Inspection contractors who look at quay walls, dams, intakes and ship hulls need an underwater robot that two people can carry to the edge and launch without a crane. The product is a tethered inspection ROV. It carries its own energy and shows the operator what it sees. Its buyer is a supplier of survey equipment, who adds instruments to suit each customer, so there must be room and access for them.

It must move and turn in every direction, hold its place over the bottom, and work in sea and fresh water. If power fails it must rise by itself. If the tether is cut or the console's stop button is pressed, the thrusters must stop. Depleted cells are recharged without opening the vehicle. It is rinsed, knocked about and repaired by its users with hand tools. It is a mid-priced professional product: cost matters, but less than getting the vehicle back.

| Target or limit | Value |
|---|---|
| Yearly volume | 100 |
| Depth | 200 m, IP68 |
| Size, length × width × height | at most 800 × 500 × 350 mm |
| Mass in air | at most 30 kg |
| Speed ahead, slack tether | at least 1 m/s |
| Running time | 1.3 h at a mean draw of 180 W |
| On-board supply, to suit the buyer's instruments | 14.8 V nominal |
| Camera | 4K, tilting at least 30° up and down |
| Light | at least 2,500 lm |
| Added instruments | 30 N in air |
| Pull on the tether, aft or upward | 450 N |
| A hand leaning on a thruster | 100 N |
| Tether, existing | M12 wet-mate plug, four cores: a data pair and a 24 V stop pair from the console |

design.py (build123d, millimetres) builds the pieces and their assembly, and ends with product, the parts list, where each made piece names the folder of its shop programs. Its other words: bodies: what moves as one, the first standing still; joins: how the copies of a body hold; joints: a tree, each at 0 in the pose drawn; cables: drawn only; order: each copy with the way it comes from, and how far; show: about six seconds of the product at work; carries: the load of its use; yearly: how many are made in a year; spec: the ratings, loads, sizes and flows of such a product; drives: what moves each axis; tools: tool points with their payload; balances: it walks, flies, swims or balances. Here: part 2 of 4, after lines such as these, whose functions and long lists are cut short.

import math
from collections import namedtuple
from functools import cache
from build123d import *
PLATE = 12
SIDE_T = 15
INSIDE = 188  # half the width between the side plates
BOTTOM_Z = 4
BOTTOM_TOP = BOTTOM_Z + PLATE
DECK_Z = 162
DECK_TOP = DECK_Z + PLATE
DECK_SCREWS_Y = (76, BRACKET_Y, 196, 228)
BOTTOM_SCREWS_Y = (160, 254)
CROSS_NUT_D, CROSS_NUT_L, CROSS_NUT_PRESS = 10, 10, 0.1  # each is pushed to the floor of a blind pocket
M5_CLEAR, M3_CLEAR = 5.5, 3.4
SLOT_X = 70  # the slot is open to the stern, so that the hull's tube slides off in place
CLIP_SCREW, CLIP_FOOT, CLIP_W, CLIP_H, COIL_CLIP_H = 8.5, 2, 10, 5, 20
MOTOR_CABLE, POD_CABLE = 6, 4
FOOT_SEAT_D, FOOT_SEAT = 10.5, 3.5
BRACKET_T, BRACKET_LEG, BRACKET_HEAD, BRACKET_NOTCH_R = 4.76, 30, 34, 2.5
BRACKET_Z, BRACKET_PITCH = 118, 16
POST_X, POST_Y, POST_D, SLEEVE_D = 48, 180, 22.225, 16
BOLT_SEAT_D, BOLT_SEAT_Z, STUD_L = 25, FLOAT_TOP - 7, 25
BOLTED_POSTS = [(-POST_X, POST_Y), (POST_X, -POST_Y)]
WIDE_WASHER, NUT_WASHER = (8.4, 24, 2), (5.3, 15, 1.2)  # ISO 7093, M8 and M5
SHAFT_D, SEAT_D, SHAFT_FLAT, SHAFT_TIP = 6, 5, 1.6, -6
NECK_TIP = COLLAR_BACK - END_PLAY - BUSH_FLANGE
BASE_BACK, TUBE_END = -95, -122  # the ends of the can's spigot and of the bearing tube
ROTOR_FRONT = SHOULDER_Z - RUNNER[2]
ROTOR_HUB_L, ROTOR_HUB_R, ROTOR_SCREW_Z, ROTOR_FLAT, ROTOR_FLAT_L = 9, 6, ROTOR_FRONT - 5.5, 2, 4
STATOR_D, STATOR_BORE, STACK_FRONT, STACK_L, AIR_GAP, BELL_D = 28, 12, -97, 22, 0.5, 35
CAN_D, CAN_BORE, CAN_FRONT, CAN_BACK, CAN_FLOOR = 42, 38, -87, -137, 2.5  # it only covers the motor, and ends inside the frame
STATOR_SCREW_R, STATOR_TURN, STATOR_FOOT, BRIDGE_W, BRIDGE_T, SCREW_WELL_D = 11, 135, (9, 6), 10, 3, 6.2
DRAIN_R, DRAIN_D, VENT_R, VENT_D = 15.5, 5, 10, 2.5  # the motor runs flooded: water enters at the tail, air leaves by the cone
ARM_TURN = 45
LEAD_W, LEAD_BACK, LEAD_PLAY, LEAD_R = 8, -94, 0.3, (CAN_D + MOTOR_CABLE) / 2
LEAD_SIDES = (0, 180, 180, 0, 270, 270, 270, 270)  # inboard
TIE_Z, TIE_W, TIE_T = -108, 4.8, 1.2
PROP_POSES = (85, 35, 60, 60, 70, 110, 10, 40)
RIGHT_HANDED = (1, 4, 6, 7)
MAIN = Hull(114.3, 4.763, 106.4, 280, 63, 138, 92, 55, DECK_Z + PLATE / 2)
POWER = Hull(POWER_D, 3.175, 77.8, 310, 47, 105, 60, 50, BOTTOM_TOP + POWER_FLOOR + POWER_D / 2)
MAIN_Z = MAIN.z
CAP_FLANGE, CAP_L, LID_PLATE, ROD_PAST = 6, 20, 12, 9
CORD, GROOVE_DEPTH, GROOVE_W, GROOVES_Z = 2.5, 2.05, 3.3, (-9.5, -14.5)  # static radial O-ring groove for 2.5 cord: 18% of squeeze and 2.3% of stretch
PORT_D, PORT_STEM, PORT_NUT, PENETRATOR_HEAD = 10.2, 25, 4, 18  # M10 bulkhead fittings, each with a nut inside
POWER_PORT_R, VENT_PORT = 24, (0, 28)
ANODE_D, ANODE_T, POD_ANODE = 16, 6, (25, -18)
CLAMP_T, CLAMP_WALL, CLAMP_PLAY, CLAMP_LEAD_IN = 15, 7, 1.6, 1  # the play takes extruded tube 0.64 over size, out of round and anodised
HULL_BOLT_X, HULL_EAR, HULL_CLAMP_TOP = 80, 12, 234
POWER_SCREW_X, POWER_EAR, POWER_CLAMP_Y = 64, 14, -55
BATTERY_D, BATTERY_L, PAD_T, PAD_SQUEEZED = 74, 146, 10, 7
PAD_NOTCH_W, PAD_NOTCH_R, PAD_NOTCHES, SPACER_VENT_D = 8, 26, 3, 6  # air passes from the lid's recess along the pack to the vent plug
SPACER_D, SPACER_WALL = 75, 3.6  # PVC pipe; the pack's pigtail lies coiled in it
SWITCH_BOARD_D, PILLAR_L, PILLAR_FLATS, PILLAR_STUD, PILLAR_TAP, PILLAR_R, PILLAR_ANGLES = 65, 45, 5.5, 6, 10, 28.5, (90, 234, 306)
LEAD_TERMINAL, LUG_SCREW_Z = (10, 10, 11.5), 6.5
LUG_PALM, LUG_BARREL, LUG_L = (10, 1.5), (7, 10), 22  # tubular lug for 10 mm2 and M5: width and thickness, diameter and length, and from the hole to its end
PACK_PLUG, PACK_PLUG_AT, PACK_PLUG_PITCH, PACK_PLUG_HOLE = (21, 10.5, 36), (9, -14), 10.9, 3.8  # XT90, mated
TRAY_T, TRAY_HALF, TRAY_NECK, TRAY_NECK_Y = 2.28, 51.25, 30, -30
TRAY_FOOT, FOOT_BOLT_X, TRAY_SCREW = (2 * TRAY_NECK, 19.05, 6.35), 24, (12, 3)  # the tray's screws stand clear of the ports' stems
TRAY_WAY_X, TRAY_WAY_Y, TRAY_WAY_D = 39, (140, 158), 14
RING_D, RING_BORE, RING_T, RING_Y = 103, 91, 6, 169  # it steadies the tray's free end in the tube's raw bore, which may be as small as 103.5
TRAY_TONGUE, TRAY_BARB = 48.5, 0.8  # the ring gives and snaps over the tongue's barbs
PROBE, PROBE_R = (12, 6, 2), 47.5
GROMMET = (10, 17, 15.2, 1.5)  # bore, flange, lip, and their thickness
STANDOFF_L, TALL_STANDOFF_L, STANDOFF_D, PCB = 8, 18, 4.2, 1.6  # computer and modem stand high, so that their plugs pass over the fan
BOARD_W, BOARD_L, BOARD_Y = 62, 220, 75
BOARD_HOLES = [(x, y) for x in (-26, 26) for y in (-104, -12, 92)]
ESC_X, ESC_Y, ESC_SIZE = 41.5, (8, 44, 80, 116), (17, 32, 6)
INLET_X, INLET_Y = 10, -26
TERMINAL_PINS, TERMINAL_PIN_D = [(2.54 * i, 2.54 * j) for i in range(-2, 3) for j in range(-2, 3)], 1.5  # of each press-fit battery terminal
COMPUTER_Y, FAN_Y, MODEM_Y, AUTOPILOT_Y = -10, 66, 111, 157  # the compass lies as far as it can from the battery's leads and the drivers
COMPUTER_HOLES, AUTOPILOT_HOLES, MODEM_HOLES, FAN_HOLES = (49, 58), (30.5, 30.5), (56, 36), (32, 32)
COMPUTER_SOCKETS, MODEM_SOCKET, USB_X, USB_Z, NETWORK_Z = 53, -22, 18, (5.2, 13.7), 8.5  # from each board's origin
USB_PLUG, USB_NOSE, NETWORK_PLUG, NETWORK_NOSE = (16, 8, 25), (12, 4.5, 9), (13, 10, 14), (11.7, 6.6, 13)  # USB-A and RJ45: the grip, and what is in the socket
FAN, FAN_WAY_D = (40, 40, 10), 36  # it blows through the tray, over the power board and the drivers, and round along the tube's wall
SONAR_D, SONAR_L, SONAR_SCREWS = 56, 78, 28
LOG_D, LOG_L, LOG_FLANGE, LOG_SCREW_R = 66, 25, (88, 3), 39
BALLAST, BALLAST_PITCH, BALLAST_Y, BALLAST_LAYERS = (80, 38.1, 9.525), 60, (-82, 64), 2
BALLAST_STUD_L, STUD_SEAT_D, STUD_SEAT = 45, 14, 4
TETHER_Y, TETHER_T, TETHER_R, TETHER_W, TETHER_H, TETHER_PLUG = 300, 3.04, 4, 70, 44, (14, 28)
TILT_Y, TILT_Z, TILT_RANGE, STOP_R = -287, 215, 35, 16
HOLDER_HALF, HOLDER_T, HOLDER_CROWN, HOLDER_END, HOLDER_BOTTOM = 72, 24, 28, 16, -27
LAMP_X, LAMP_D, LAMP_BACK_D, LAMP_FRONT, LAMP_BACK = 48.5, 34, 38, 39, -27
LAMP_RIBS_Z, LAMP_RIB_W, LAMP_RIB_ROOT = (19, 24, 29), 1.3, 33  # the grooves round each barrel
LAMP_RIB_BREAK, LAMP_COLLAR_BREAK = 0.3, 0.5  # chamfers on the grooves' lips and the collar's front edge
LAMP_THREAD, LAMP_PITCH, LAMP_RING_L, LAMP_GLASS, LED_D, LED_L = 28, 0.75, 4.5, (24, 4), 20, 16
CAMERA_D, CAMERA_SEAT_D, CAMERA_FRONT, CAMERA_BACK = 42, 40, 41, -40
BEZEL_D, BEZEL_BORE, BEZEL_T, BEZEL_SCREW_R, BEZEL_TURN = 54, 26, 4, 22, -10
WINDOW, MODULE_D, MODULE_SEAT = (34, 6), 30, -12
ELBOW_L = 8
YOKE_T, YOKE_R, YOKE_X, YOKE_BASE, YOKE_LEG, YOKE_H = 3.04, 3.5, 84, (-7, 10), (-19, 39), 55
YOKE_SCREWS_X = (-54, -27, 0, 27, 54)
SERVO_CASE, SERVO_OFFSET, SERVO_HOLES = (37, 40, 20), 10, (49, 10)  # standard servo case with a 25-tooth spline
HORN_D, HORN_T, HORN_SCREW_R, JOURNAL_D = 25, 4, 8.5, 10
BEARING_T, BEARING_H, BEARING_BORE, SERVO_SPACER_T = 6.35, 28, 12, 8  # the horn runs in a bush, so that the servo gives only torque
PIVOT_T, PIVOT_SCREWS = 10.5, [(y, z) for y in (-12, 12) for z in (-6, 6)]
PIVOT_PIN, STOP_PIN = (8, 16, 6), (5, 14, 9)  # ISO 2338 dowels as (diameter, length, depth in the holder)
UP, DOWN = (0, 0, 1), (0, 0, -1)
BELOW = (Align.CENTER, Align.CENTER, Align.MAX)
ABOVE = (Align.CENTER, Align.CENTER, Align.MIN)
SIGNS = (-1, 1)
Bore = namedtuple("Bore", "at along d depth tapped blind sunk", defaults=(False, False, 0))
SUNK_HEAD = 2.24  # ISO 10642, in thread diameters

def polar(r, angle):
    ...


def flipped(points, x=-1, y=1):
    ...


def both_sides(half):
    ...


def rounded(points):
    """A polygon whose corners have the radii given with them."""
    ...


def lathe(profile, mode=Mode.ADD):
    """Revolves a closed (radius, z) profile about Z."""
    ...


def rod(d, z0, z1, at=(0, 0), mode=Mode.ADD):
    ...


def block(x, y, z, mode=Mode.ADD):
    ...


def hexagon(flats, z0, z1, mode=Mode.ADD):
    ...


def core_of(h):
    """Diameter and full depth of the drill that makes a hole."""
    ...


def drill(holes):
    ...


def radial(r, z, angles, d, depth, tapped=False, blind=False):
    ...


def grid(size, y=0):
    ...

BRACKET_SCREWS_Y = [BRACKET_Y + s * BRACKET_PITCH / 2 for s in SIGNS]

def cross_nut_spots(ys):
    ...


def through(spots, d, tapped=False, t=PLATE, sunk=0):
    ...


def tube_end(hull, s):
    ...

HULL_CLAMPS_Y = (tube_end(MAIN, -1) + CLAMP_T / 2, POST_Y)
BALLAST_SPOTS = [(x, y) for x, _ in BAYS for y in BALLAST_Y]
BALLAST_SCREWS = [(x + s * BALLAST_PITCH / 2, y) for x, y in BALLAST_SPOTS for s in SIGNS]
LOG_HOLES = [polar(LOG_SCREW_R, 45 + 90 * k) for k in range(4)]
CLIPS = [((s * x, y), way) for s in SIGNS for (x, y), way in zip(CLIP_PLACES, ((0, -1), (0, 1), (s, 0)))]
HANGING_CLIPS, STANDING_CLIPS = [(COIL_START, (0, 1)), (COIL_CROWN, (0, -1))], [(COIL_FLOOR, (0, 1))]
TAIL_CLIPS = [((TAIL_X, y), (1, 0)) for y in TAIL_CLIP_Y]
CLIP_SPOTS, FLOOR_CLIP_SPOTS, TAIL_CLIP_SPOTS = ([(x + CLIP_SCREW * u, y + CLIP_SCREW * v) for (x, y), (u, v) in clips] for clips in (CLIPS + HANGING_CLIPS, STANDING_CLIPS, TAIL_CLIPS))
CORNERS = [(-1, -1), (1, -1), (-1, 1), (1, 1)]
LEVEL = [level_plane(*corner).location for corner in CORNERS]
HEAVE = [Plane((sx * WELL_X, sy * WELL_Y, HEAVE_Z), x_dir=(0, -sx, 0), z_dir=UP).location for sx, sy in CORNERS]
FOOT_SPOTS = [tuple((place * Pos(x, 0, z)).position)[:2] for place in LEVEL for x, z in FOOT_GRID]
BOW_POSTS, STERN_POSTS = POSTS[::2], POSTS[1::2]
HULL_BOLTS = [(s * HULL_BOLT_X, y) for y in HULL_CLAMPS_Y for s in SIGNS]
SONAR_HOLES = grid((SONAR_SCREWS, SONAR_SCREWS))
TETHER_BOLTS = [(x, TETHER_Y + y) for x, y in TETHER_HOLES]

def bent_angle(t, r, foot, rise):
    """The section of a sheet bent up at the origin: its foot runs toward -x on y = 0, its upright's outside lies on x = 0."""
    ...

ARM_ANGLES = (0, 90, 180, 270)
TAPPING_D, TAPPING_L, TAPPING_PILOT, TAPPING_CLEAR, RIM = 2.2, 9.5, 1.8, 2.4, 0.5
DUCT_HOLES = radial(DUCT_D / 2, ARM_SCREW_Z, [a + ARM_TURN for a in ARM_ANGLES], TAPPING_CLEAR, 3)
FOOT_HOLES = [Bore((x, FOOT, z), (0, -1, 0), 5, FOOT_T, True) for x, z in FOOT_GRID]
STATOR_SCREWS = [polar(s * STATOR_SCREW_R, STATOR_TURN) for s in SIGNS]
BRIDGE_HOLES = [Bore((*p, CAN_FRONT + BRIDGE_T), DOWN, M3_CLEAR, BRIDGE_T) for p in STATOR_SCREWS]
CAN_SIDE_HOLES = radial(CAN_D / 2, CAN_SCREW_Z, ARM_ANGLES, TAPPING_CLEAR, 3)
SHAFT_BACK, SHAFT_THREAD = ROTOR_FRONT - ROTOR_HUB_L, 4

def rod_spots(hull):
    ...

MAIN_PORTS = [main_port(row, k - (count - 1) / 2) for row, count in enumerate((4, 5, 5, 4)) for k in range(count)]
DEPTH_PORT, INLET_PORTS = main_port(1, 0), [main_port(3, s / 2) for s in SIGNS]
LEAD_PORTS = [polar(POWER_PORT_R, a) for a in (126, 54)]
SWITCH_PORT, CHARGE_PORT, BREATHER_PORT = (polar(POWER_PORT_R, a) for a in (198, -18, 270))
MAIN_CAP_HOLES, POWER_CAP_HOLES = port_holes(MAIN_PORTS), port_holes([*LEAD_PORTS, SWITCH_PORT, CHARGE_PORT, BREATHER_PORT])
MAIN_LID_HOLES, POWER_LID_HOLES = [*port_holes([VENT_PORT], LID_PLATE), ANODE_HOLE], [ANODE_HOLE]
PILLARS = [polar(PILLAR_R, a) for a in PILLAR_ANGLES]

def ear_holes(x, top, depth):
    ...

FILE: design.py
def hull_ring(hull, half, holes, floor=None):
    """A closed ring with two feet. It holds the hull by the tie rods, and the tube passes freely through it."""
    r = hull.d / 2 + CLAMP_WALL
    with BuildPart() as ring:
        with BuildSketch() as outline:
            Circle(r)
            add(rounded(both_sides(half)))
            if floor:
                add(rounded(both_sides([(r, floor), (r, -hull.d)])), mode=Mode.SUBTRACT)
            fillet([v for v in outline.vertices() if abs(math.hypot(v.X, v.Y) - r) < 0.01 and v.Y > (floor or -hull.d) + 1], 3)
            Circle((hull.d + CLAMP_PLAY) / 2, mode=Mode.SUBTRACT)
        extrude(amount=CLAMP_T, dir=UP)
        chamfer(ring.faces().sort_by(Axis.Z)[-1].inner_wires()[0].edges(), CLAMP_LEAD_IN)
        drill(holes + through(rod_spots(hull), M5_CLEAR, t=CLAMP_T))
    return ring.part


HULL_FOOT, HULL_TOP, POWER_FOOT = PLATE / 2, HULL_CLAMP_TOP - MAIN.z, BOTTOM_TOP - POWER.z
HULL_CLAMP_HOLES = ear_holes(HULL_BOLT_X, HULL_FOOT + HULL_EAR, HULL_EAR) + [Bore((s * POST_X, HULL_TOP, CLAMP_T / 2), (0, -1, 0), 5, 15, True, True) for s in SIGNS]
POWER_CLAMP_HOLES = ear_holes(POWER_SCREW_X, POWER_FOOT + POWER_EAR, POWER_EAR)


def make_hull_clamp():
    ear, toe = SLOT_X - 0.5, HULL_BOLT_X + 8  # the ears locate it in the deck's slot
    relief = [(ear, HULL_FOOT + 3.5, 3), (ear + 6.5, HULL_FOOT + 3.5, 3), (ear + 6.5, HULL_FOOT)]  # for the cutter, over the slot's edge
    half = [(ear, -10, 2), *relief, (toe, HULL_FOOT), (toe, HULL_FOOT + HULL_EAR, 3), (66, HULL_FOOT + HULL_EAR, 4), (POST_X + 10, HULL_TOP, 4)]
    return hull_ring(MAIN, half, HULL_CLAMP_HOLES)


def make_battery_clamp():
    ear, toe = POWER.rod_r + 6.5, POWER_SCREW_X + 8
    return hull_ring(POWER, [(ear, 10, 3), (ear, POWER_FOOT + POWER_EAR, 3), (toe, POWER_FOOT + POWER_EAR, 3), (toe, POWER_FOOT)], POWER_CLAMP_HOLES, POWER_FOOT)


PAD_D = 77  # the pad centres the pack in the tube's bore, and the lid squeezes it
SPACER_L = POWER.length - 2 * (CAP_L - CAP_FLANGE) - BATTERY_L - PAD_SQUEEZED
SPACER_VENTS = radial(SPACER_D / 2, SPACER_L / 2, (0, 180), SPACER_VENT_D, SPACER_WALL + 1)


def make_battery_pad():
    with BuildPart() as pad:
        with BuildSketch():
            Circle(PAD_D / 2)
            with PolarLocations(PAD_D / 2, PAD_NOTCHES, 180):
                SlotOverall(PAD_D - 2 * PAD_NOTCH_R, PAD_NOTCH_W, mode=Mode.SUBTRACT)
        extrude(amount=PAD_T)
    return pad.part


def make_battery_spacer():
    with BuildPart() as spacer:
        rod(SPACER_D, 0, SPACER_L)
        rod(SPACER_D - 2 * SPACER_WALL, 0, SPACER_L, mode=Mode.SUBTRACT)
        drill(SPACER_VENTS)
    return spacer.part


TOP_STANDOFFS, TALL_STANDOFFS = grid(AUTOPILOT_HOLES, AUTOPILOT_Y), grid(COMPUTER_HOLES, COMPUTER_Y) + grid(MODEM_HOLES, MODEM_Y)
LOW_STANDOFFS = [(-x, y + BOARD_Y) for x, y in BOARD_HOLES]
FAN_SPOTS = grid(FAN_HOLES, FAN_Y)
CAP_INSIDE = tube_end(MAIN, -1) + CAP_L - CAP_FLANGE
TRAY_SCREWS = both_sides([(TRAY_SCREW[0], CAP_INSIDE + TRAY_FOOT[1] / 2 + TRAY_SCREW[1])])
TRAY_WAYS = [(s * TRAY_WAY_X, y) for s in SIGNS for y in TRAY_WAY_Y]
BARB_Y = RING_Y + RING_T + 0.3
TRAY_OUTLINE = [(TRAY_NECK, CAP_INSIDE + 1, 2), (TRAY_NECK, TRAY_NECK_Y, 6), (TRAY_HALF, TRAY_NECK_Y, 6), (TRAY_HALF, RING_Y), (TRAY_TONGUE, RING_Y), (TRAY_TONGUE, BARB_Y),
                (TRAY_TONGUE + TRAY_BARB, BARB_Y), (TRAY_TONGUE + TRAY_BARB, BARB_Y + 0.8), (TRAY_TONGUE - 0.6, BARB_Y + 3.5)]
TRAY_CUTOUTS = through(TRAY_WAYS, TRAY_WAY_D, t=TRAY_T) + through([(0, FAN_Y)], FAN_WAY_D, t=TRAY_T) + through(TRAY_SCREWS, M3_CLEAR, t=TRAY_T)
STANDOFF_HOLES, FAN_TAPS = through(TOP_STANDOFFS + TALL_STANDOFFS + LOW_STANDOFFS, STANDOFF_D, t=TRAY_T), through(FAN_SPOTS, 3, True, TRAY_T)


def make_tray():
    with BuildPart() as tray:
        extrude(rounded(both_sides(TRAY_OUTLINE)), TRAY_T, dir=UP)
        drill(TRAY_CUTOUTS + STANDOFF_HOLES + FAN_TAPS)
    return tray.part


TRAY_FOOT_HOLES = [*(Bore((s * FOOT_BOLT_X, TRAY_FOOT[1] / 2, -TRAY_FOOT[2] / 2), (0, -1, 0), M3_CLEAR, TRAY_FOOT[1]) for s in SIGNS),
                   *(Bore((*p, 0), DOWN, 3, TRAY_FOOT[2], True) for p in both_sides([TRAY_SCREW]))]


def make_tray_foot():
    """It holds the tray to the cap between two rows of ports, and passes its heat on."""
    with BuildPart() as foot:
        Box(*TRAY_FOOT, align=BELOW)
        drill(TRAY_FOOT_HOLES)
    return foot.part


def make_tray_ring():
    with BuildPart() as ring:
        with BuildSketch():
            Circle(RING_D / 2)
            Circle(RING_BORE / 2, mode=Mode.SUBTRACT)
            with Locations((0, TRAY_T / 2)):
                Rectangle(2 * TRAY_TONGUE + 0.4, TRAY_T + 0.3, mode=Mode.SUBTRACT)
        extrude(amount=RING_T, dir=UP)
    return ring.part


def circuit_board(size, holes):
    with BuildSketch(mode=Mode.PRIVATE) as outline:
        RectangleRounded(*size, 3)
    extrude(outline.sketch, PCB)
    drill(through(holes, 2.7, t=PCB))


def make_power_board():
    with BuildPart() as board:
        circuit_board((BOARD_W, BOARD_L), BOARD_HOLES)
        drill(through([(s * INLET_X + u, INLET_Y - BOARD_Y + v) for s in SIGNS for u, v in TERMINAL_PINS], TERMINAL_PIN_D, t=PCB))
    return board.part


LEAD_TERMINALS = [(x, y - (LUG_BARREL[0] + LEAD_TERMINAL[1]) / 2) for x, y in LEAD_PORTS]
LEAD_TERMINAL_PINS = [(2.54 * (i - 1.5), 2.54 * (j - 1.5)) for i in range(4) for j in range(4)]
PACK_PLUG_PINS = [(PACK_PLUG_AT[0] + s * PACK_PLUG_PITCH / 2, PACK_PLUG_AT[1]) for s in SIGNS]  # plus and minus


def make_switch_board():
    with BuildPart() as board:
        rod(SWITCH_BOARD_D, 0, PCB)
        drill(through(PILLARS, 3.2, t=PCB) + through(PACK_PLUG_PINS, PACK_PLUG_HOLE, t=PCB))
        drill(through([(x + u, y + v) for x, y in LEAD_TERMINALS for u, v in LEAD_TERMINAL_PINS], TERMINAL_PIN_D, t=PCB))
    return board.part


# ================================================================ camera pod
HOLDER_BORES = [(-LAMP_X, LAMP_D), (0, CAMERA_SEAT_D), (LAMP_X, LAMP_D)]
HOLDER_HOLES = [*(Bore((x, HOLDER_BOTTOM, 0), (0, 1, 0), 5, -HOLDER_BOTTOM - d / 2 + 1, True) for x, d in HOLDER_BORES),
                *(Bore((HOLDER_HALF, s * HORN_SCREW_R, 0), (-1, 0, 0), 3, 10, True) for s in SIGNS), Bore((*POD_ANODE, -HOLDER_T / 2), UP, 3, 7, True, True)]
PIN_HOLES = [Bore((-HOLDER_HALF, 0, 0), (1, 0, 0), PIVOT_PIN[0] - 0.03, HOLDER_HALF - LAMP_X - LAMP_D / 2 + 1),
             Bore((-HOLDER_HALF, -STOP_R, 0), (1, 0, 0), STOP_PIN[0] - 0.02, STOP_PIN[2] + 0.5, blind=True)]


def make_camera_holder():
    with BuildPart() as holder:
        with BuildSketch(Plane.XY.offset(-HOLDER_T / 2)) as outline:
            with BuildLine():
                crown = ThreePointArc((-HOLDER_HALF, HOLDER_END), (0, HOLDER_CROWN), (HOLDER_HALF, HOLDER_END))
                Polyline(crown @ 0, (-HOLDER_HALF, HOLDER_BOTTOM), (HOLDER_HALF, HOLDER_BOTTOM), crown @ 1)
            make_face()
            fillet(outline.vertices().group_by(Axis.Y)[0], 8)
            for x, d in HOLDER_BORES:
                with Locations((x, 0)):
                    Circle(d / 2, mode=Mode.SUBTRACT)
        extrude(amount=HOLDER_T, dir=UP)
        chamfer(holder.edges().filter_by(Plane.XY), RIM)
        drill(HOLDER_HOLES + PIN_HOLES)
    return holder.part


SLIP = 0.03  # a side, off every barrel that slides into the holder
WINDOW_SEAT, CAMERA_FLANGE, PORT_L = CAMERA_FRONT - WINDOW[1] - 0.15, CAMERA_FRONT - 9, 10
CAMERA_OUTSIDE = [(CAMERA_SEAT_D / 2 - 1, CAMERA_BACK), (CAMERA_SEAT_D / 2 - SLIP, CAMERA_BACK + 1), (CAMERA_SEAT_D / 2 - SLIP, HOLDER_T / 2), (CAMERA_D / 2, HOLDER_T / 2),
                  (CAMERA_D / 2, CAMERA_FLANGE), (BEZEL_D / 2 - RIM, CAMERA_FLANGE), (BEZEL_D / 2, CAMERA_FLANGE + RIM), (BEZEL_D / 2, CAMERA_FRONT)]
CAMERA_ROOM = [(WINDOW[0] / 2 + 0.5, CAMERA_FRONT), (WINDOW[0] / 2 + 0.1, CAMERA_FRONT - 0.7), (WINDOW[0] / 2 + 0.1, WINDOW_SEAT), (MODULE_D / 2, WINDOW_SEAT),
               (MODULE_D / 2, MODULE_SEAT), (12, MODULE_SEAT), (12, CAMERA_BACK + PORT_L)]
Groove = namedtuple("Groove", "r z width")  # root radius, middle and width
CAMERA_GROOVE = Groove(WINDOW[0] / 2 + 1.6, WINDOW_SEAT + 2.8, 2.65)
BEZEL_SCREWS = [polar(BEZEL_SCREW_R, 60 * k) for k in range(6)]
CAMERA_HOLES = [Bore((*p, CAMERA_FRONT), DOWN, 3, 5, True, True) for p in BEZEL_SCREWS]
CAMERA_PORT = Bore((0, 0, CAMERA_BACK), UP, 10, PORT_L, True)


def inner_groove(g):
    rod(2 * g.r, g.z - g.width / 2, g.z + g.width / 2, mode=Mode.SUBTRACT)


def make_camera_housing():
    with BuildPart() as housing:
        lathe([(0, CAMERA_BACK), *CAMERA_OUTSIDE, *CAMERA_ROOM, (0, CAMERA_BACK + PORT_L)])
        inner_groove(CAMERA_GROOVE)
        drill([*CAMERA_HOLES, CAMERA_PORT])
    return housing.part


BEZEL_OUTSIDE = [(BEZEL_D / 2 - RIM, BEZEL_T), (BEZEL_D / 2, BEZEL_T - RIM), (BEZEL_D / 2, 0)]
BEZEL_INSIDE = [(BEZEL_BORE / 2 + 1.5, BEZEL_T), (BEZEL_BORE / 2, BEZEL_T - 1.5), (BEZEL_BORE / 2, 0)]
BEZEL_HOLES = through(BEZEL_SCREWS, M3_CLEAR, t=BEZEL_T)


def make_bezel():
    with BuildPart() as bezel:
        lathe(BEZEL_OUTSIDE + BEZEL_INSIDE[::-1])
        drill(BEZEL_HOLES)
    return bezel.part


LAMP_GLASS_FRONT = LAMP_FRONT - LAMP_RING_L
LAMP_GLASS_SEAT = LAMP_GLASS_FRONT - LAMP_GLASS[1]
LED_SEAT = LAMP_GLASS_SEAT - 0.3 - LED_L
LAMP_OUTSIDE = [(LAMP_D / 2 - 0.8, LAMP_FRONT), (LAMP_D / 2 - SLIP, LAMP_FRONT - 0.8), (LAMP_D / 2 - SLIP, -HOLDER_T / 2), (LAMP_BACK_D / 2 - LAMP_COLLAR_BREAK, -HOLDER_T / 2),
                (LAMP_BACK_D / 2, -HOLDER_T / 2 - LAMP_COLLAR_BREAK), (LAMP_BACK_D / 2, LAMP_BACK + 1), (LAMP_BACK_D / 2 - 1, LAMP_BACK)]
LAMP_ROOM = [(LAMP_THREAD / 2, LAMP_FRONT), (LAMP_THREAD / 2, LAMP_GLASS_FRONT - 0.1), (LAMP_GLASS[0] / 2 + 0.1, LAMP_GLASS_FRONT - 0.1), (LAMP_GLASS[0] / 2 + 0.1, LAMP_GLASS_SEAT),
             (LED_D / 2, LAMP_GLASS_SEAT), (LED_D / 2, LED_SEAT)]
LAMP_GROOVE = Groove(LAMP_GLASS[0] / 2 + 1.2, LAMP_GLASS_SEAT + 1.9, 2)
LAMP_RELIEF = Groove(LAMP_THREAD / 2 + 0.1, LAMP_GLASS_FRONT + 0.55, 1.3)
LAMP_PORT = Bore((0, 0, LAMP_BACK), UP, 10, 16, True)
LAMP_WAY_D = core_of(LAMP_PORT)[0]


def make_lamp_body():
    with BuildPart() as body:
        lathe([*LAMP_OUTSIDE, (LAMP_WAY_D / 2, LAMP_BACK), (LAMP_WAY_D / 2, LED_SEAT), *LAMP_ROOM[::-1]])
        inner_groove(LAMP_GROOVE)
        inner_groove(LAMP_RELIEF)
        for z in LAMP_RIBS_Z:
            lathe([(LAMP_RIB_ROOT / 2, z), (LAMP_D, z), (LAMP_D, z + LAMP_RIB_W), (LAMP_RIB_ROOT / 2, z + LAMP_RIB_W)], Mode.SUBTRACT)
        barrel = body.edges().filter_by(GeomType.CIRCLE).filter_by(lambda edge: math.isclose(edge.radius, LAMP_D / 2 - SLIP))
        chamfer(barrel.sort_by(Axis.Z)[1:-1], LAMP_RIB_BREAK)
        drill([LAMP_PORT])
    return body.part


RING_INSIDE = [(LED_D / 2 + 0.5, LAMP_RING_L), (LED_D / 2, LAMP_RING_L - 0.5), (LED_D / 2, 0)]
RING_HOLES = [Bore((s * 11.9, 0, LAMP_RING_L), DOWN, 1.5, 2, blind=True) for s in SIGNS]  # for a pin spanner


def make_lamp_ring():
    with BuildPart() as ring:
        lathe([(LAMP_THREAD / 2, 0), (LAMP_THREAD / 2, LAMP_RING_L), *RING_INSIDE])
        drill(RING_HOLES)
    return ring.part


AXIS_H, YOKE_OUT, YOKE_FLARE = TILT_Z - DECK_TOP, YOKE_X + YOKE_T, 70
YOKE_FLAT = YOKE_X - 8
YOKE_OUTLINE = [(YOKE_FLAT, YOKE_LEG[0]), (YOKE_FLARE, YOKE_LEG[0]), (YOKE_FLARE - 8, YOKE_BASE[0], 4)]
YOKE_OUTLINE_BACK = [(YOKE_FLARE, YOKE_BASE[1], 2), (YOKE_FLARE, YOKE_LEG[1]), (YOKE_FLAT, YOKE_LEG[1])]
SERVO_WINDOW = (SERVO_CASE[1] + 0.8, SERVO_CASE[2] + 0.8)
SERVO_SCREWS = [(y + SERVO_OFFSET, z) for y, z in grid(SERVO_HOLES)]


def make_tilt_yoke():
    with BuildPart() as yoke:
        extrude(rounded(YOKE_OUTLINE + flipped(YOKE_OUTLINE)[::-1] + flipped(YOKE_OUTLINE_BACK)[::-1] + YOKE_OUTLINE_BACK), YOKE_T, dir=UP)
        leg = Pos(YOKE_OUT, 0) * bent_angle(YOKE_T, YOKE_R, YOKE_OUT - YOKE_FLAT, YOKE_H)
        extrude(Plane.XZ.offset(-YOKE_LEG[1]) * leg, YOKE_LEG[1] - YOKE_LEG[0], dir=(0, -1, 0))
        mirror(about=Plane.YZ)
        with Locations((YOKE_OUT, SERVO_OFFSET, AXIS_H)):
            Box(4 * YOKE_T, *SERVO_WINDOW, mode=Mode.SUBTRACT)
        drill(through([(x, 0) for x in YOKE_SCREWS_X], M3_CLEAR, t=YOKE_T))
        drill([Bore((s * YOKE_OUT, y, AXIS_H + z), (-s, 0, 0), M3_CLEAR, YOKE_T) for s, spots in zip(SIGNS, (PIVOT_SCREWS, SERVO_SCREWS)) for y, z in spots])
    return yoke.part


PIVOT_OUTLINE = both_sides([(18, -22, 2), (18, 11, 2)])
PIVOT_BORE, STOP_SLOT_W, STOP_SLOT_DEPTH, STOP_ANGLE = 10, STOP_PIN[0] + 0.6, 4.5, TILT_RANGE + 2
PIVOT_TAPS = through(PIVOT_SCREWS, 3, True, PIVOT_T)


def make_pivot_plate():
    with BuildPart() as plate:
        extrude(rounded(PIVOT_OUTLINE), PIVOT_T, dir=UP)
        rod(PIVOT_BORE, 0, PIVOT_T, mode=Mode.SUBTRACT)
        with BuildSketch(Plane.XY.offset(PIVOT_T)):
            with BuildLine(mode=Mode.PRIVATE):
                track = CenterArc((0, 0), STOP_R, -90 - STOP_ANGLE, 2 * STOP_ANGLE)
            SlotArc(track, STOP_SLOT_W)
        extrude(amount=STOP_SLOT_DEPTH, dir=DOWN, mode=Mode.SUBTRACT)
        drill(PIVOT_TAPS)
    return plate.part


SERVO_OUTLINE = [(YOKE_LEG[0], -BEARING_H / 2, 3), (YOKE_LEG[1], -BEARING_H / 2, 3), (YOKE_LEG[1], BEARING_H / 2, 3), (YOKE_LEG[0], BEARING_H / 2, 3)]
BEARING_TAPS, BEARING_SEAT = through(SERVO_SCREWS, 3, True, BEARING_T), through([(0, 0)], BEARING_BORE, t=BEARING_T)


def make_bearing_plate():
    with BuildPart() as plate:
        extrude(rounded(SERVO_OUTLINE), BEARING_T, dir=UP)
        drill(BEARING_TAPS + BEARING_SEAT)
    return plate.part


def make_servo_spacer():
    with BuildPart() as spacer:
        with BuildSketch():
            add(rounded(SERVO_OUTLINE))
            with Locations((SERVO_OFFSET, 0)):
                Rectangle(*SERVO_WINDOW, mode=Mode.SUBTRACT)
        extrude(amount=SERVO_SPACER_T, dir=UP)
        drill(through(SERVO_SCREWS, M3_CLEAR, t=SERVO_SPACER_T))
    return spacer.part


# ================================================================ bought parts
def shank(d, length):
    return [(0, -length), (0.38 * d, -length), (d / 2, 0.12 * d - length), (d / 2, 0)]


def make_button_screw(d, length):  # ISO 7380
    head, high, key = {2.5: (4.7, 1.4, 1.5), 3: (5.7, 1.65, 2), 5: (9.5, 2.75, 3)}[d]
    with BuildPart() as screw:
        lathe([*shank(d, length), (head / 2, 0), (head / 2, 0.15 * high), (0.42 * head, 0.5 * high), (0.25 * head, high), (0, high)])
        hexagon(key, 0.35 * high, high, Mode.SUBTRACT)
    return screw.part


def make_sunk_screw(d, length):  # ISO 10642
    r = SUNK_HEAD * d / 2
    with BuildPart() as screw:
        lathe([*shank(d, length)[:-1], (d / 2, d / 2 - r), (r, 0), (0, 0)])
        hexagon({3: 2, 5: 3}[d], -0.44 * d, 0, Mode.SUBTRACT)
    return screw.part


def make_threaded_rod(length):  # DIN 976 M5
    with BuildPart() as stud:
        lathe([*shank(5, length), (0, 0)])
    return stud.part


def make_tapping_screw():
    r = TAPPING_D / 2
    with BuildPart() as screw:
        lathe([(0, -TAPPING_L), (0.2, -TAPPING_L), (r, 1.76 - TAPPING_L), (r, 0), (2.1, 0), (2.1, 1.06), (1.4, 1.83), (0, 1.83)])
        for x, y in ((1, 0.25), (0.25, 1)):
            block((-x, x), (-y, y), (0.85, 2), Mode.SUBTRACT)
    return screw.part


def make_set_screw(d, length):  # ISO 4026
    with BuildPart() as screw:
        lathe([*shank(d, length), (0, 0)])
        hexagon(d / 2, -0.39 * length, 0, Mode.SUBTRACT)
    return screw.part


def make_hexagon_screw(d, length):  # ISO 4017
    flats, high = {5: (8, 3.5), 8: (13, 5.3)}[d]
    with BuildPart() as screw:
        hexagon(flats, 0, high)
        lathe([(0, 0), (0.585 * flats, 0), (0.585 * flats, 0.85 * high), (flats / 2, high), (0, high)], Mode.INTERSECT)
        lathe([*shank(d, length), (0, 0)])
    return screw.part


def make_ring(bore, d, t):
    with BuildPart() as ring:
        rod(d, 0, t)
        rod(bore, 0, t, mode=Mode.SUBTRACT)
    return ring.part


def make_disc(d, t):
    with BuildPart() as disc:
        rod(d, 0, t)
        chamfer(disc.edges().filter_by(GeomType.CIRCLE), 0.3)
    return disc.part


def make_dowel(d, length):  # ISO 2338
    with BuildPart() as pin:
        rod(d, 0, length)
        chamfer(pin.edges().filter_by(GeomType.CIRCLE), d / 10)
    return pin.part


def make_lock_nut():  # ISO 7040 M5
    with BuildPart() as nut:
        hexagon(8, 0, 4.7)
        lathe([(0, 4.7), (3.75, 4.7), (3.2, 6.2), (0, 6.2)])
        rod(5, 0, 6.2, mode=Mode.SUBTRACT)
    return nut.part


def make_cross_nut():
    with BuildPart() as nut:
        rod(CROSS_NUT_D, PLATE / 2 - CROSS_NUT_L, PLATE / 2)
        block((-6, 6), (-0.5, 0.5), (PLATE / 2 - 1.2, PLATE / 2), Mode.SUBTRACT)
        drill([Bore((CROSS_NUT_D / 2, 0, 0), (-1, 0, 0), 5, CROSS_NUT_D, True)])
    return nut.part


def make_o_ring(bore, cord):
    with BuildPart() as ring:
        Torus((bore + cord) / 2, cord / 2)
    return ring.part


def make_bush(bore, d, length, flange_d, flange, grooves=0):
    """A flanged polymer bush, a little over its seat's size. Its flange stands on z = 0, and may have grooves that let water onto its face."""
    with BuildPart() as bush:
        rod(flange_d, 0, flange)
        rod(d + 0.04, 0, flange - length)
        rod(bore, flange, flange - length, mode=Mode.SUBTRACT)
        if grooves:
            with Locations((0, 0, flange)), PolarLocations(flange_d / 2, grooves):
                Box(flange_d, 1, 0.4, align=BELOW, mode=Mode.SUBTRACT)
    return bush.part


def make_grommet():
    bore, d, lip, t = GROMMET
    with BuildPart() as grommet:
        lathe([(bore / 2, -t, 0.8), (TRAY_WAY_D / 2 - 0.3, -t), (lip / 2, 0), (TRAY_WAY_D / 2, 0), (TRAY_WAY_D / 2, TRAY_T), (d / 2, TRAY_T), (d / 2, TRAY_T + t, 0.8), (bore / 2, TRAY_T + t, 0.8)])
    return grommet.part


def make_cable_clip(d, height):
    """Its foot stands on z = 0, and the cable runs along Y."""
    with BuildPart() as clip:
        with BuildSketch(Plane.XZ):
            add(rounded([(-3, 0), (CLIP_SCREW + 4, 0), (CLIP_SCREW + 4, CLIP_FOOT), (-3, CLIP_FOOT)]))
            Rectangle(4, height, align=(Align.CENTER, Align.MIN))
            with Locations((0, height)):
                Circle(d / 2 + 1.6)
                Circle(d / 2 - 0.1, mode=Mode.SUBTRACT)  # it pinches the jacket
                Rectangle(0.8 * d, 5, align=(Align.CENTER, Align.MIN), mode=Mode.SUBTRACT)
        extrude(amount=CLIP_W / 2, both=True)
        drill(through([(CLIP_SCREW, 0)], M3_CLEAR, t=CLIP_FOOT))
    return clip.part


def make_cable_tie():
    """As it lies round a can and its cable."""
    with BuildSketch() as bundle:
        r, splay = CAN_D / 2, math.degrees(math.acos((CAN_D - MOTOR_CABLE) / 2 / LEAD_R))
        Circle(r)
        add(rounded([(0, 0), polar(r, -splay), (r / math.cos(math.radians(splay)), 0, MOTOR_CABLE / 2), polar(r, splay)]))
    with BuildPart() as tie:
        with BuildSketch():
            offset(bundle.sketch, TIE_T)
            with Locations((0, -r - 2.75)):
                RectangleRounded(7, 5, 1)
            add(bundle.sketch, mode=Mode.SUBTRACT)
        extrude(amount=TIE_W / 2, both=True)
    return tie.part


STACK_BACK = STACK_FRONT - STACK_L


def make_rotor():
    """An iron bell with twelve magnets, on an aluminium hub that is tapped for a set screw. Water passes through its end."""
    r, end = BELL_D / 2, ROTOR_FRONT - 2.5
    with BuildPart() as rotor:
        lathe([(SEAT_D / 2, ROTOR_FRONT), (r - 1.3, ROTOR_FRONT), (r - 1.3, STACK_FRONT), (r, STACK_FRONT), (r, end + 1), (r - 1, end), (ROTOR_HUB_R, end),
               (ROTOR_HUB_R, SHAFT_BACK), (SEAT_D / 2, SHAFT_BACK)])
        with BuildSketch(Plane.XY.offset(STACK_BACK)):
            with PolarLocations(STATOR_D / 2 + AIR_GAP + 1, 12):
                Rectangle(2, 6)
        extrude(amount=STACK_L)
        for a in ARM_ANGLES:
            rod(DRAIN_D, ROTOR_FRONT, end, polar(11, a + 45), Mode.SUBTRACT)
        drill(radial(ROTOR_HUB_R, ROTOR_SCREW_Z, [0], 3, ROTOR_HUB_R - 1, True))
    return rotor.part

def make_stator():
    """Nine wound teeth potted in epoxy, on a sleeve with a reamed bore. Its foot has two tapped holes and the cable's elbow."""
    with BuildPart() as stator:
        with BuildSketch(Plane.XY.offset(STACK_BACK)):
            Circle(STATOR_D / 2)
            with PolarLocations(STATOR_D / 2, 9):
                Rectangle(3, 1.8, mode=Mode.SUBTRACT)
        extrude(amount=STACK_L)
        with BuildSketch(Plane.XY.offset(STACK_BACK - 3)):
            with PolarLocations(10, 9, 20):
                RectangleRounded(6, 4, 1)
        extrude(amount=STACK_L + 6)
        rod(STATOR_BORE + 5, STACK_FRONT, CAN_FRONT)
        with BuildSketch(Plane.XY.offset(CAN_FRONT)):
            SlotCenterToCenter(2 * STATOR_SCREW_R, STATOR_FOOT[0], rotation=STATOR_TURN)
        extrude(amount=STATOR_FOOT[1], dir=DOWN)
        with BuildSketch(Plane.XY.offset(CAN_FRONT)):
            SlotCenterPoint(polar(LEAD_R / 2, ARM_TURN), polar(LEAD_R, ARM_TURN), LEAD_W)
        extrude(amount=CAN_FRONT - LEAD_BACK, dir=DOWN)
        rod(STATOR_BORE, CAN_FRONT, STACK_BACK, mode=Mode.SUBTRACT)
        rod(STATOR_BORE + 2, CAN_FRONT, STACK_FRONT - RIM, mode=Mode.SUBTRACT)
        drill([Bore((*p, CAN_FRONT), DOWN, 3, STATOR_FOOT[1], True) for p in STATOR_SCREWS])
    return stator.part


def port_fitting():  # its face seal under the hexagon and its bore are left out
    """The M10 stem and the hexagon that all hull fittings share."""
    rod(10, 0, -PORT_STEM)
    hexagon(14, 0, 6)


def make_penetrator(gland_d):
    r = gland_d / 2
    with BuildPart() as fitting:
        port_fitting()
        lathe([(0, 6), (r - 0.5, 6), (r - 0.5, 8), (r, 8), (r, PENETRATOR_HEAD - 3), (r - 1.5, PENETRATOR_HEAD), (0, PENETRATOR_HEAD)])
    return fitting.part


def make_elbow_penetrator():
    with BuildPart() as fitting:
        rod(10, 0, -PORT_L)
        hexagon(14, 0, 3)
        rod(12, 3, ELBOW_L + 5)
        add(Solid.make_cylinder(4.5, 10, Plane((0, 0, ELBOW_L), z_dir=(0, -1, 0))))
    return fitting.part


def make_vent_plug():
    with BuildPart() as plug:
        port_fitting()
        rod(8, 6, 9)
        rod(13, 9, 15)
    return plug.part


def make_depth_sensor():
    with BuildPart() as sensor:
        port_fitting()
        rod(12, 6, 10)
        rod(4, 10, 7, mode=Mode.SUBTRACT)
    return sensor.part


def make_main_switch():
    with BuildPart() as switch:
        port_fitting()
        rod(9, 6, 9)
        with BuildSketch(Plane.XY.offset(9)):
            Circle(8)
            with PolarLocations(9, 8):
                Circle(2, mode=Mode.SUBTRACT)
        extrude(amount=10)
    return switch.part


def make_charge_socket():
    """Drawn with its blanking cap on."""
    with BuildPart() as socket:
        port_fitting()
        lathe([(0, 6), (8, 6), (8, 22, 3), (0, 22)])
    return socket.part


def make_tether_socket():
    """A wet-mate bulkhead socket, drawn without its nut; its flange bears on z = 0."""
    with BuildPart() as socket:
        lathe([(0, 30), (7.5, 30), (7.5, 8), (0, 8)])
        hexagon(19, 0, 8)
        rod(12, 0, -16)
    return socket.part


def make_thin_nut(d, flats, t):
    with BuildPart() as nut:
        hexagon(flats, 0, t)
        rod(d, 0, t, mode=Mode.SUBTRACT)
    return nut.part


def make_sonar():
    """It looks straight down, through a window of the bottom plate."""
    with BuildPart() as sonar:
        r = SONAR_D / 2
        lathe([(0, PLATE + 6), (5, PLATE + 6), (5, 0), (r, 0, 2), (r, -42), (r - 3, -42), (r - 3, -SONAR_L, 4), (0, -SONAR_L)])
        drill([Bore((x, y, 0), DOWN, 3, 10, True) for x, y in SONAR_HOLES])
    return sonar.part


LOG_FACE = 1 - PLATE


def make_velocity_log():
    """Its flange lies on the bottom plate, and its four transducers look down from the plate's underside."""
    with BuildPart() as log:
        rod(LOG_D, LOG_FACE, LOG_FACE + LOG_L)
        fillet(log.edges().filter_by(GeomType.CIRCLE), 2)
        rod(LOG_FLANGE[0], 0, LOG_FLANGE[1])
        rod(10, 0, LOG_FACE + LOG_L + 8)
        for k in range(4):
            rod(22, LOG_FACE, LOG_FACE + 1, polar(18, 90 * k), Mode.SUBTRACT)
        drill(through(LOG_HOLES, M3_CLEAR, t=LOG_FLANGE[1]))
    return log.part


def make_battery():
    """Twenty-four cells in two layers, shrink-wrapped, with a strap to pull them out by."""
    with BuildPart() as pack:
        rod(BATTERY_D, 0, -BATTERY_L)
        with BuildSketch():
            with PolarLocations(BATTERY_D / 2 + 2, 9):
                Circle(5)
        extrude(amount=BATTERY_L, dir=DOWN, mode=Mode.SUBTRACT)
        with BuildSketch(Plane.XZ):
            add(rounded(both_sides([(11, 0), (11, 38, 9)])))
            add(rounded(both_sides([(10, 0), (10, 37, 8)])), mode=Mode.SUBTRACT)
        extrude(amount=6, both=True)
    return pack.part


def make_pillar():
    with BuildPart() as pillar:
        hexagon(PILLAR_FLATS, 0, PILLAR_L)
        lathe([*shank(3, PILLAR_STUD), (0, 0)])
        drill([Bore((0, 0, PILLAR_L), DOWN, 3, PILLAR_TAP, True, True)])
    return pillar.part


def make_lead_terminal():
    """A tinned brass block on sixteen press-fit pins, tapped across."""
    with BuildPart() as terminal:
        Box(*LEAD_TERMINAL, align=ABOVE)
        for spot in LEAD_TERMINAL_PINS:
            rod(TERMINAL_PIN_D + 0.06, 0, -3, spot)  # square pins, drawn round
        drill([Bore((0, LEAD_TERMINAL[1] / 2, LUG_SCREW_Z), (0, -1, 0), 5, LEAD_TERMINAL[1], True)])
    return terminal.part


def make_cable_lug():
    """Its palm lies on z = 0, and its barrel points along Y."""
    (w, t), (d, length) = LUG_PALM, LUG_BARREL
    with BuildPart() as lug:
        with BuildSketch():
            Circle(w / 2)
            add(rounded(both_sides([(w / 2, 0), (w / 2, w / 2 + 2), (d / 4, LUG_L - length + 3)])))
        extrude(amount=t, dir=UP)
        with BuildSketch(Plane.XZ.offset(-LUG_L)):
            with Locations((0, d / 2)):
                RegularPolygon(d / 2, 6, major_radius=False)  # as crimped
        extrude(amount=length)
        drill(through([(0, 0)], 5.3, t=t))
    return lug.part


def make_pack_plug():
    """The board's half and the pack's, pushed together; it hangs under z = 0."""
    with BuildPart() as plug:
        Box(*PACK_PLUG, align=BELOW)
        chamfer(plug.edges().filter_by(Axis.Z).group_by(Axis.X)[-1], 2.5)
        for s in SIGNS:
            rod(PACK_PLUG_HOLE - 0.2, 0, PCB + 1.5, (s * PACK_PLUG_PITCH / 2, 0))
    return plug.part


def make_data_plug(size, nose):
    with BuildPart() as plug:
        Box(*size, align=ABOVE)
        chamfer(plug.edges().filter_by(Axis.Y).group_by(Axis.Z)[-1], 3)
        Box(*nose, align=BELOW)
    return plug.part


def data_socket(nose, x, y, z):
    """The room for a plug's nose, behind a mouth that faces along Y. Its springs and latch are left out"""
    with Locations((x, y, z)):
        Box(nose[0], 2 * nose[2], nose[1] - 0.04, mode=Mode.SUBTRACT)


def make_fan():
    with BuildPart() as fan:
        with BuildSketch():
            RectangleRounded(*FAN[:2], 3)
            Circle(FAN_WAY_D / 2 + 1, mode=Mode.SUBTRACT)
        extrude(amount=FAN[2])
        rod(20, 0, FAN[2] - 1)
        with PolarLocations(0, 2):
            Box(FAN_WAY_D + 3, 2, 1.5, align=ABOVE)
        with Locations((0, 0, FAN[2] / 2)), PolarLocations(13.5, 7):
            Box(9, 8, 0.8, rotation=(35, 0, 0))
        drill(through(grid(FAN_HOLES), M3_CLEAR, t=FAN[2]))
    return fan.part


def make_leak_probe():
    with BuildPart() as probe:
        Box(*PROBE, align=ABOVE)
    return probe.part


def make_speed_controller():
    with BuildPart() as esc:
        Box(*ESC_SIZE, align=BELOW)
        fillet(esc.edges().group_by(Axis.Z)[0], 1.5)
    return esc.part


def make_computer():
    with BuildPart() as computer:
        with Locations((0, 10)):
            Box(56, 85, PCB, align=ABOVE)
        drill(through(grid(COMPUTER_HOLES), 2.7, t=PCB))
        for x, top in ((-USB_X, 17.2), (0, 15), (USB_X, 17.2)):
            block((x - 7.5, x + 7.5), (34, COMPUTER_SOCKETS), (PCB, top))
        data_socket(NETWORK_NOSE, 0, COMPUTER_SOCKETS, NETWORK_Z)
        for x, z in both_sides([(USB_X, z) for z in USB_Z]):
            data_socket(USB_NOSE, x, COMPUTER_SOCKETS, z)
        block((-12, 12), (-14, 10), (PCB, 4))
        for x in range(-12, 12, 4):
            block((x, x + 1.5), (-14, 10), (4, 12))
        block((22, 27), (-25, 25), (PCB, 9))
    return computer.part


def make_autopilot():
    with BuildPart() as autopilot:
        circuit_board((42, 42), grid(AUTOPILOT_HOLES))
        block((-7, 7), (-7, 7), (PCB, 3.2))
        for s in SIGNS:
            block((s * 14, s * 20), (-11, 11), (PCB, 7))
            block((-11, 11), (s * 14, s * 20), (PCB, 7))
    return autopilot.part


def make_modem():
    with BuildPart() as modem:
        circuit_board((64, 45), grid(MODEM_HOLES))
        block((-20, 20), (-5, 8), (PCB, 6))
        block((-8, 8), (MODEM_SOCKET, -6), (PCB, 15))
        data_socket(NETWORK_NOSE, 0, MODEM_SOCKET, NETWORK_Z)
        block((-6, 6), (12, 21), (PCB, 11))
    return modem.part


def make_camera_module():
    """Sensor and encoder boards on spacers, behind a wide-angle lens and its mask."""
    d, front = MODULE_D - 0.2, WINDOW_SEAT - 0.2
    with BuildPart() as module:
        for z in (MODULE_SEAT, MODULE_SEAT + 14):
            rod(d, z, z + PCB)
        for a in (45, 135, 225, 315):
            rod(3.5, MODULE_SEAT, MODULE_SEAT + 14, polar(11.5, a))
        block((-8, 8), (-8, 8), (MODULE_SEAT + 14, MODULE_SEAT + 24))
        rod(14, MODULE_SEAT + 24, front - 8)
        rod(19, front - 8, front)
        rod(d, front - 4, front - 2.5)
        lathe([(0, front - 0.5), (4, front - 0.8), (7, front - 2), (8, front), (0, front)], Mode.SUBTRACT)
    return module.part


def make_led_module():
    with BuildPart() as led:
        rod(LED_D - 0.1, 0, LED_L - 1)
        rod(LED_D - 3, LED_L - 1, LED_L)
    return led.part


SERVO_LUGS = YOKE_OUT + SERVO_SPACER_T
SERVO_TOP, SPLINE_D, SPLINE_L, HORN_L = SERVO_LUGS - 10.5, 6, 4, YOKE_X - HOLDER_HALF - 0.2


def spline(d, z0, z1, mode=Mode.ADD):
    teeth = Face(Wire.make_polygon([(*polar(d / 2 - 0.3 * (k % 2), k * 360 / 50), z0) for k in range(50)]))
    extrude(teeth, z1 - z0, dir=UP, mode=mode)


def make_servo_case():
    """Its shaft lies along X and points toward -X."""
    length, wide, high = SERVO_CASE
    with BuildPart() as case:
        block((SERVO_TOP, SERVO_TOP + length), (SERVO_OFFSET - wide / 2, SERVO_OFFSET + wide / 2), (-high / 2, high / 2))
        fillet(case.edges().filter_by(Axis.X), 2)
        block((SERVO_LUGS, SERVO_LUGS + 2.5), (SERVO_OFFSET - 28, SERVO_OFFSET + 28), (-9, 9))
        drill([Bore((SERVO_LUGS + 2.5, y, z), (-1, 0, 0), M3_CLEAR, 2.5) for y, z in SERVO_SCREWS] + [Bore((SERVO_TOP, 0, 0), (1, 0, 0), SPLINE_D + 0.05, 12)])
    return case.part


def make_servo_output():
    """Along Z from the holder's end."""
    out = SERVO_TOP - HOLDER_HALF
    with BuildPart() as shaft:
        spline(SPLINE_D, out - SPLINE_L, out)
        rod(SPLINE_D, out, out + 11.9)
    return shaft.part


def make_servo_horn():
    """A flange and a journal, with the spline's socket in its end."""
    with BuildPart() as horn:
        rod(HORN_D, 0, HORN_T)
        drill(through([(0, s * HORN_SCREW_R) for s in SIGNS], M3_CLEAR - 0.2, t=HORN_T, sunk=3 * SUNK_HEAD))
        lathe([(0, 0), (JOURNAL_D / 2, 0), (JOURNAL_D / 2, HORN_L - RIM), (JOURNAL_D / 2 - RIM, HORN_L), (0, HORN_L)])
        spline(SPLINE_D + 0.04, HORN_L - SPLINE_L, HORN_L + 1, Mode.SUBTRACT)
    return horn.part


# ================================================================ places
def facing(at, way, x_dir=None):
    """A place at a point, with its z axis along way."""
    return Plane(at, x_dir=x_dir, z_dir=way).location


def in_holes(place, holes, proud=0):
    """Screws whose heads bear at the mouths of these holes, or so far before them."""
    return [place * facing(h.at, -Vector(h.along)) * Pos(0, 0, proud) for h in holes]


def on_level(spots, z, way=UP):
    return [facing((x, y, z), way, (1, 0, 0)) for x, y in spots]


def forward(at):
    return facing(at, (0, -1, 0), (1, 0, 0))


def aft(at):
    return facing(at, (0, 1, 0), (-1, 0, 0))


FLIP = Rot(0, 180, 0)
THRUSTERS = LEVEL + HEAVE
FIXED = [place * Rot(0, 0, side - ARM_TURN) for place, side in zip(THRUSTERS, LEAD_SIDES)]
TURNING = [place * Rot(0, 0, angle) for place, angle in zip(THRUSTERS, PROP_POSES)]
BRACKETS = [facing((sx * (INSIDE - BRACKET_T), 0, 0), (sx, 0, 0), (0, sx, 0)) for sx, _ in CORNERS]
HANDS = [sx * sy for sx, sy in CORNERS]
MAIN_CAP, POWER_CAP = (forward((0, tube_end(hull, -1) - CAP_FLANGE, hull.z)) for hull in (MAIN, POWER))
MAIN_LID, POWER_LID = (aft((0, tube_end(hull, 1) + CAP_FLANGE, hull.z)) for hull in (MAIN, POWER))
PACK_Y = tube_end(POWER, -1) + CAP_L - CAP_FLANGE + SPACER_L
SWITCH_BOARD = POWER_CAP * Pos(0, 0, -CAP_L - PILLAR_L - PCB)
LUGS = [SWITCH_BOARD * facing((x, y + LEAD_TERMINAL[1] / 2, PCB + LUG_SCREW_Z), (0, 1, 0), (-1, 0, 0)) for x, y in LEAD_TERMINALS]
POD = forward((0, TILT_Y, TILT_Z))
CAMERA = POD * Rot(0, 0, BEZEL_TURN)
LAMPS = [POD * Pos(s * LAMP_X, 0) for s in SIGNS]
HORN = POD * facing((HOLDER_HALF, 0, 0), (1, 0, 0), (0, 0, -1))
YOKE = Pos(0, TILT_Y, DECK_TOP)
PIVOT = facing((-YOKE_X, TILT_Y, TILT_Z), (1, 0, 0), (0, 1, 0))
SERVO_LEG = facing((YOKE_OUT, TILT_Y, TILT_Z), (1, 0, 0), (0, 1, 0))
BEARING = SERVO_LEG * Pos(0, 0, -YOKE_T - BEARING_T)
ANODES = [MAIN_LID, POWER_LID, POD * Pos(*POD_ANODE, -HOLDER_T / 2) * FLIP]
TETHER_SOCKET = (TETHER_PLUG[0], TETHER_Y, DECK_TOP + TETHER_PLUG[1])
BOARD_Z = MAIN_Z + TRAY_T - STANDOFF_L
TOP_Z, HIGH_Z = MAIN_Z + STANDOFF_L, MAIN_Z + TALL_STANDOFF_L
# The sonar's, the velocity log's and the camera's
USB_SOCKETS = [(s * USB_X, COMPUTER_Y + COMPUTER_SOCKETS, HIGH_Z + USB_Z[level]) for s, level in ((-1, 1), (1, 1), (-1, 0))]
NETWORK_SOCKETS = [(0, y, HIGH_Z + NETWORK_Z) for y in (COMPUTER_Y + COMPUTER_SOCKETS, MODEM_Y + MODEM_SOCKET)]


def frame_screws(ys, z, x=INSIDE + SIDE_T, out=1):
    return [facing((sx * x, sy * y, z), (out * sx, 0, 0)) for sx in SIGNS for sy in SIGNS for y in ys]


def seals(*ends):
    return [end * Pos(0, 0, z - GROOVE_W / 2) for end in ends for z in GROOVES_Z]


def rod_length(hull):
    return hull.length + 2 * (CAP_FLANGE + ROD_PAST)


def rod_nuts(hull, fixed, free):
    """Behind the ring that lies against the fixed end, outside that end, and outside the free one."""
    return [end * Pos(*p) for end in (fixed * Pos(0, 0, -CAP_FLANGE - CLAMP_T) * FLIP, fixed, free) for p in rod_spots(hull)]


PLACES = {
    "Side plate": [facing((s * (INSIDE + SIDE_T), 0, 0), (-s, 0, 0), (0, -s, 0)) for s in SIGNS],
    "Bottom plate": [Pos(0, 0, BOTTOM_Z)],
    "Deck": [Pos(0, 0, DECK_Z)],
    "Cross nut": on_level(cross_nut_spots(BOTTOM_SCREWS_Y), BOTTOM_Z + PLATE / 2) + on_level(cross_nut_spots(DECK_SCREWS_Y), DECK_Z + PLATE / 2),
    "Frame screw": frame_screws(BOTTOM_SCREWS_Y, BOTTOM_Z + PLATE / 2) + frame_screws(DECK_SCREWS_Y, DECK_Z + PLATE / 2),
    "Float": [Pos()],
    "Float post": on_level(BOW_POSTS, DECK_TOP),
    "Post screw": on_level(BOW_POSTS, DECK_Z, DOWN),
    "Stern post": on_level(STERN_POSTS, HULL_CLAMP_TOP),
    "Post stud": on_level(STERN_POSTS, HULL_CLAMP_TOP + STUD_L / 2),
    "Float washer": on_level(BOLTED_POSTS, BOLT_SEAT_Z),
    "Float bolt": on_level(BOLTED_POSTS, BOLT_SEAT_Z + WIDE_WASHER[2]),
    "Ballast": [place for k in range(BALLAST_LAYERS) for place in on_level(BALLAST_SPOTS, BOTTOM_TOP + k * BALLAST[2])],
    "Ballast screw": on_level(BALLAST_SCREWS, BOTTOM_Z + STUD_SEAT, DOWN),
    "Ballast nut": on_level(BALLAST_SCREWS, BOTTOM_TOP + BALLAST_LAYERS * BALLAST[2]),
    "Duct": THRUSTERS,
    "Thruster base": FIXED,
    "Motor can": FIXED,
    "Stator": FIXED,
    "Shaft bush": [place * end for place in FIXED for end in (Pos(0, 0, NECK_TIP), Pos(0, 0, TUBE_END) * FLIP)],
    "Duct screw": [p for place in THRUSTERS for p in in_holes(place, DUCT_HOLES)],
    "Can screw": [p for place in FIXED for p in in_holes(place, CAN_SIDE_HOLES)],
    "Stator screw": [p for place in FIXED for p in in_holes(place, BRIDGE_HOLES)],
    "Cable tie": [place * Pos(0, 0, TIE_Z) * Rot(0, 0, ARM_TURN) for place in FIXED],
    "Rotor": TURNING,
    "Rotor set screw": [place * facing((ROTOR_HUB_R, 0, ROTOR_SCREW_Z), (1, 0, 0)) for place in TURNING],
    "Thrust washer": [place * Pos(0, 0, ROTOR_FRONT) for place in TURNING],
    "Propeller shaft": TURNING,
    "Shaft collar": TURNING,
    "Spinner": TURNING,
    "Right-hand propeller": [place for n, place in enumerate(TURNING, 1) if n in RIGHT_HANDED],
    "Left-hand propeller": [place for n, place in enumerate(TURNING, 1) if n not in RIGHT_HANDED],
    "Foot screw": on_level(FOOT_SPOTS, DECK_TOP - FOOT_SEAT),
    "Heave bracket": [place for place, hand in zip(BRACKETS, HANDS) if hand > 0],
    "Left-hand heave bracket": [place for place, hand in zip(BRACKETS, HANDS) if hand < 0],
    "Sunk foot screw": [p for place in HEAVE for p in in_holes(place, FOOT_HOLES, BRACKET_T)],
    "Bracket screw": frame_screws(BRACKET_SCREWS_Y, BRACKET_Z),
    "Bracket nut": frame_screws(BRACKET_SCREWS_Y, BRACKET_Z, INSIDE - BRACKET_T, -1),
    "Cable clip": [facing((*spot, z), out, (*way, 0)) for clips, z, out in ((CLIPS, DECK_Z, DOWN), (TAIL_CLIPS, DECK_TOP, UP)) for spot, way in clips],
    "Coil clip": [facing((*spot, z), out, (*way, 0)) for clips, z, out in ((HANGING_CLIPS, DECK_Z, DOWN), (STANDING_CLIPS, BOTTOM_TOP, UP)) for spot, way in clips],
    "Clip screw": on_level(CLIP_SPOTS, DECK_Z - CLIP_FOOT, DOWN) + on_level(FLOOR_CLIP_SPOTS, BOTTOM_TOP + CLIP_FOOT) + on_level(TAIL_CLIP_SPOTS, DECK_TOP + CLIP_FOOT),
    "Electronics tube": [forward((0, MAIN.y, MAIN.z))],
    "Electronics cap": [MAIN_CAP],
    "Electronics lid": [MAIN_LID],
    "Electronics O-ring": seals(MAIN_CAP, MAIN_LID),
    "Electronics tie rod": [MAIN_CAP * Pos(*p, ROD_PAST) for p in rod_spots(MAIN)],
    "Battery tube": [forward((0, POWER.y, POWER.z))],
    "Battery cap": [POWER_CAP],
    "Battery lid": [POWER_LID],
    "Battery O-ring": seals(POWER_CAP, POWER_LID),
    "Battery tie rod": [POWER_LID * Pos(*p, ROD_PAST) for p in rod_spots(POWER)],
    "Rod nut": rod_nuts(MAIN, MAIN_CAP, MAIN_LID) + rod_nuts(POWER, POWER_LID, POWER_CAP),
    "Penetrator": [MAIN_CAP * Pos(*p) for p in MAIN_PORTS if p not in (DEPTH_PORT, *INLET_PORTS)],
    "Power penetrator": [MAIN_CAP * Pos(*p) for p in INLET_PORTS] + [POWER_CAP * Pos(*p) for p in LEAD_PORTS],
    "Depth sensor": [MAIN_CAP * Pos(*DEPTH_PORT)],
    "Vent plug": [MAIN_LID * Pos(*VENT_PORT), POWER_CAP * Pos(*BREATHER_PORT)],
    "Main switch": [POWER_CAP * Pos(*SWITCH_PORT)],
    "Charge socket": [POWER_CAP * Pos(*CHARGE_PORT)],
    "Port nut": [end * Pos(*h.at[:2], -h.depth) * FLIP for end, holes in ((MAIN_CAP, MAIN_CAP_HOLES), (POWER_CAP, POWER_CAP_HOLES), (MAIN_LID, MAIN_LID_HOLES[:1])) for h in holes],
    "Anode": ANODES,
    "Anode screw": [place * Pos(0, 0, ANODE_T) for place in ANODES],
    "Hull clamp": [aft((0, y - CLAMP_T / 2, MAIN.z)) for y in HULL_CLAMPS_Y],
    "Hull bolt": on_level(HULL_BOLTS, DECK_TOP + HULL_EAR),
    "Nut washer": on_level(HULL_BOLTS + TETHER_BOLTS, DECK_Z, DOWN),
    "Lock nut": on_level(HULL_BOLTS, DECK_Z - NUT_WASHER[2], DOWN) + on_level(TETHER_BOLTS, DECK_TOP + TETHER_T),
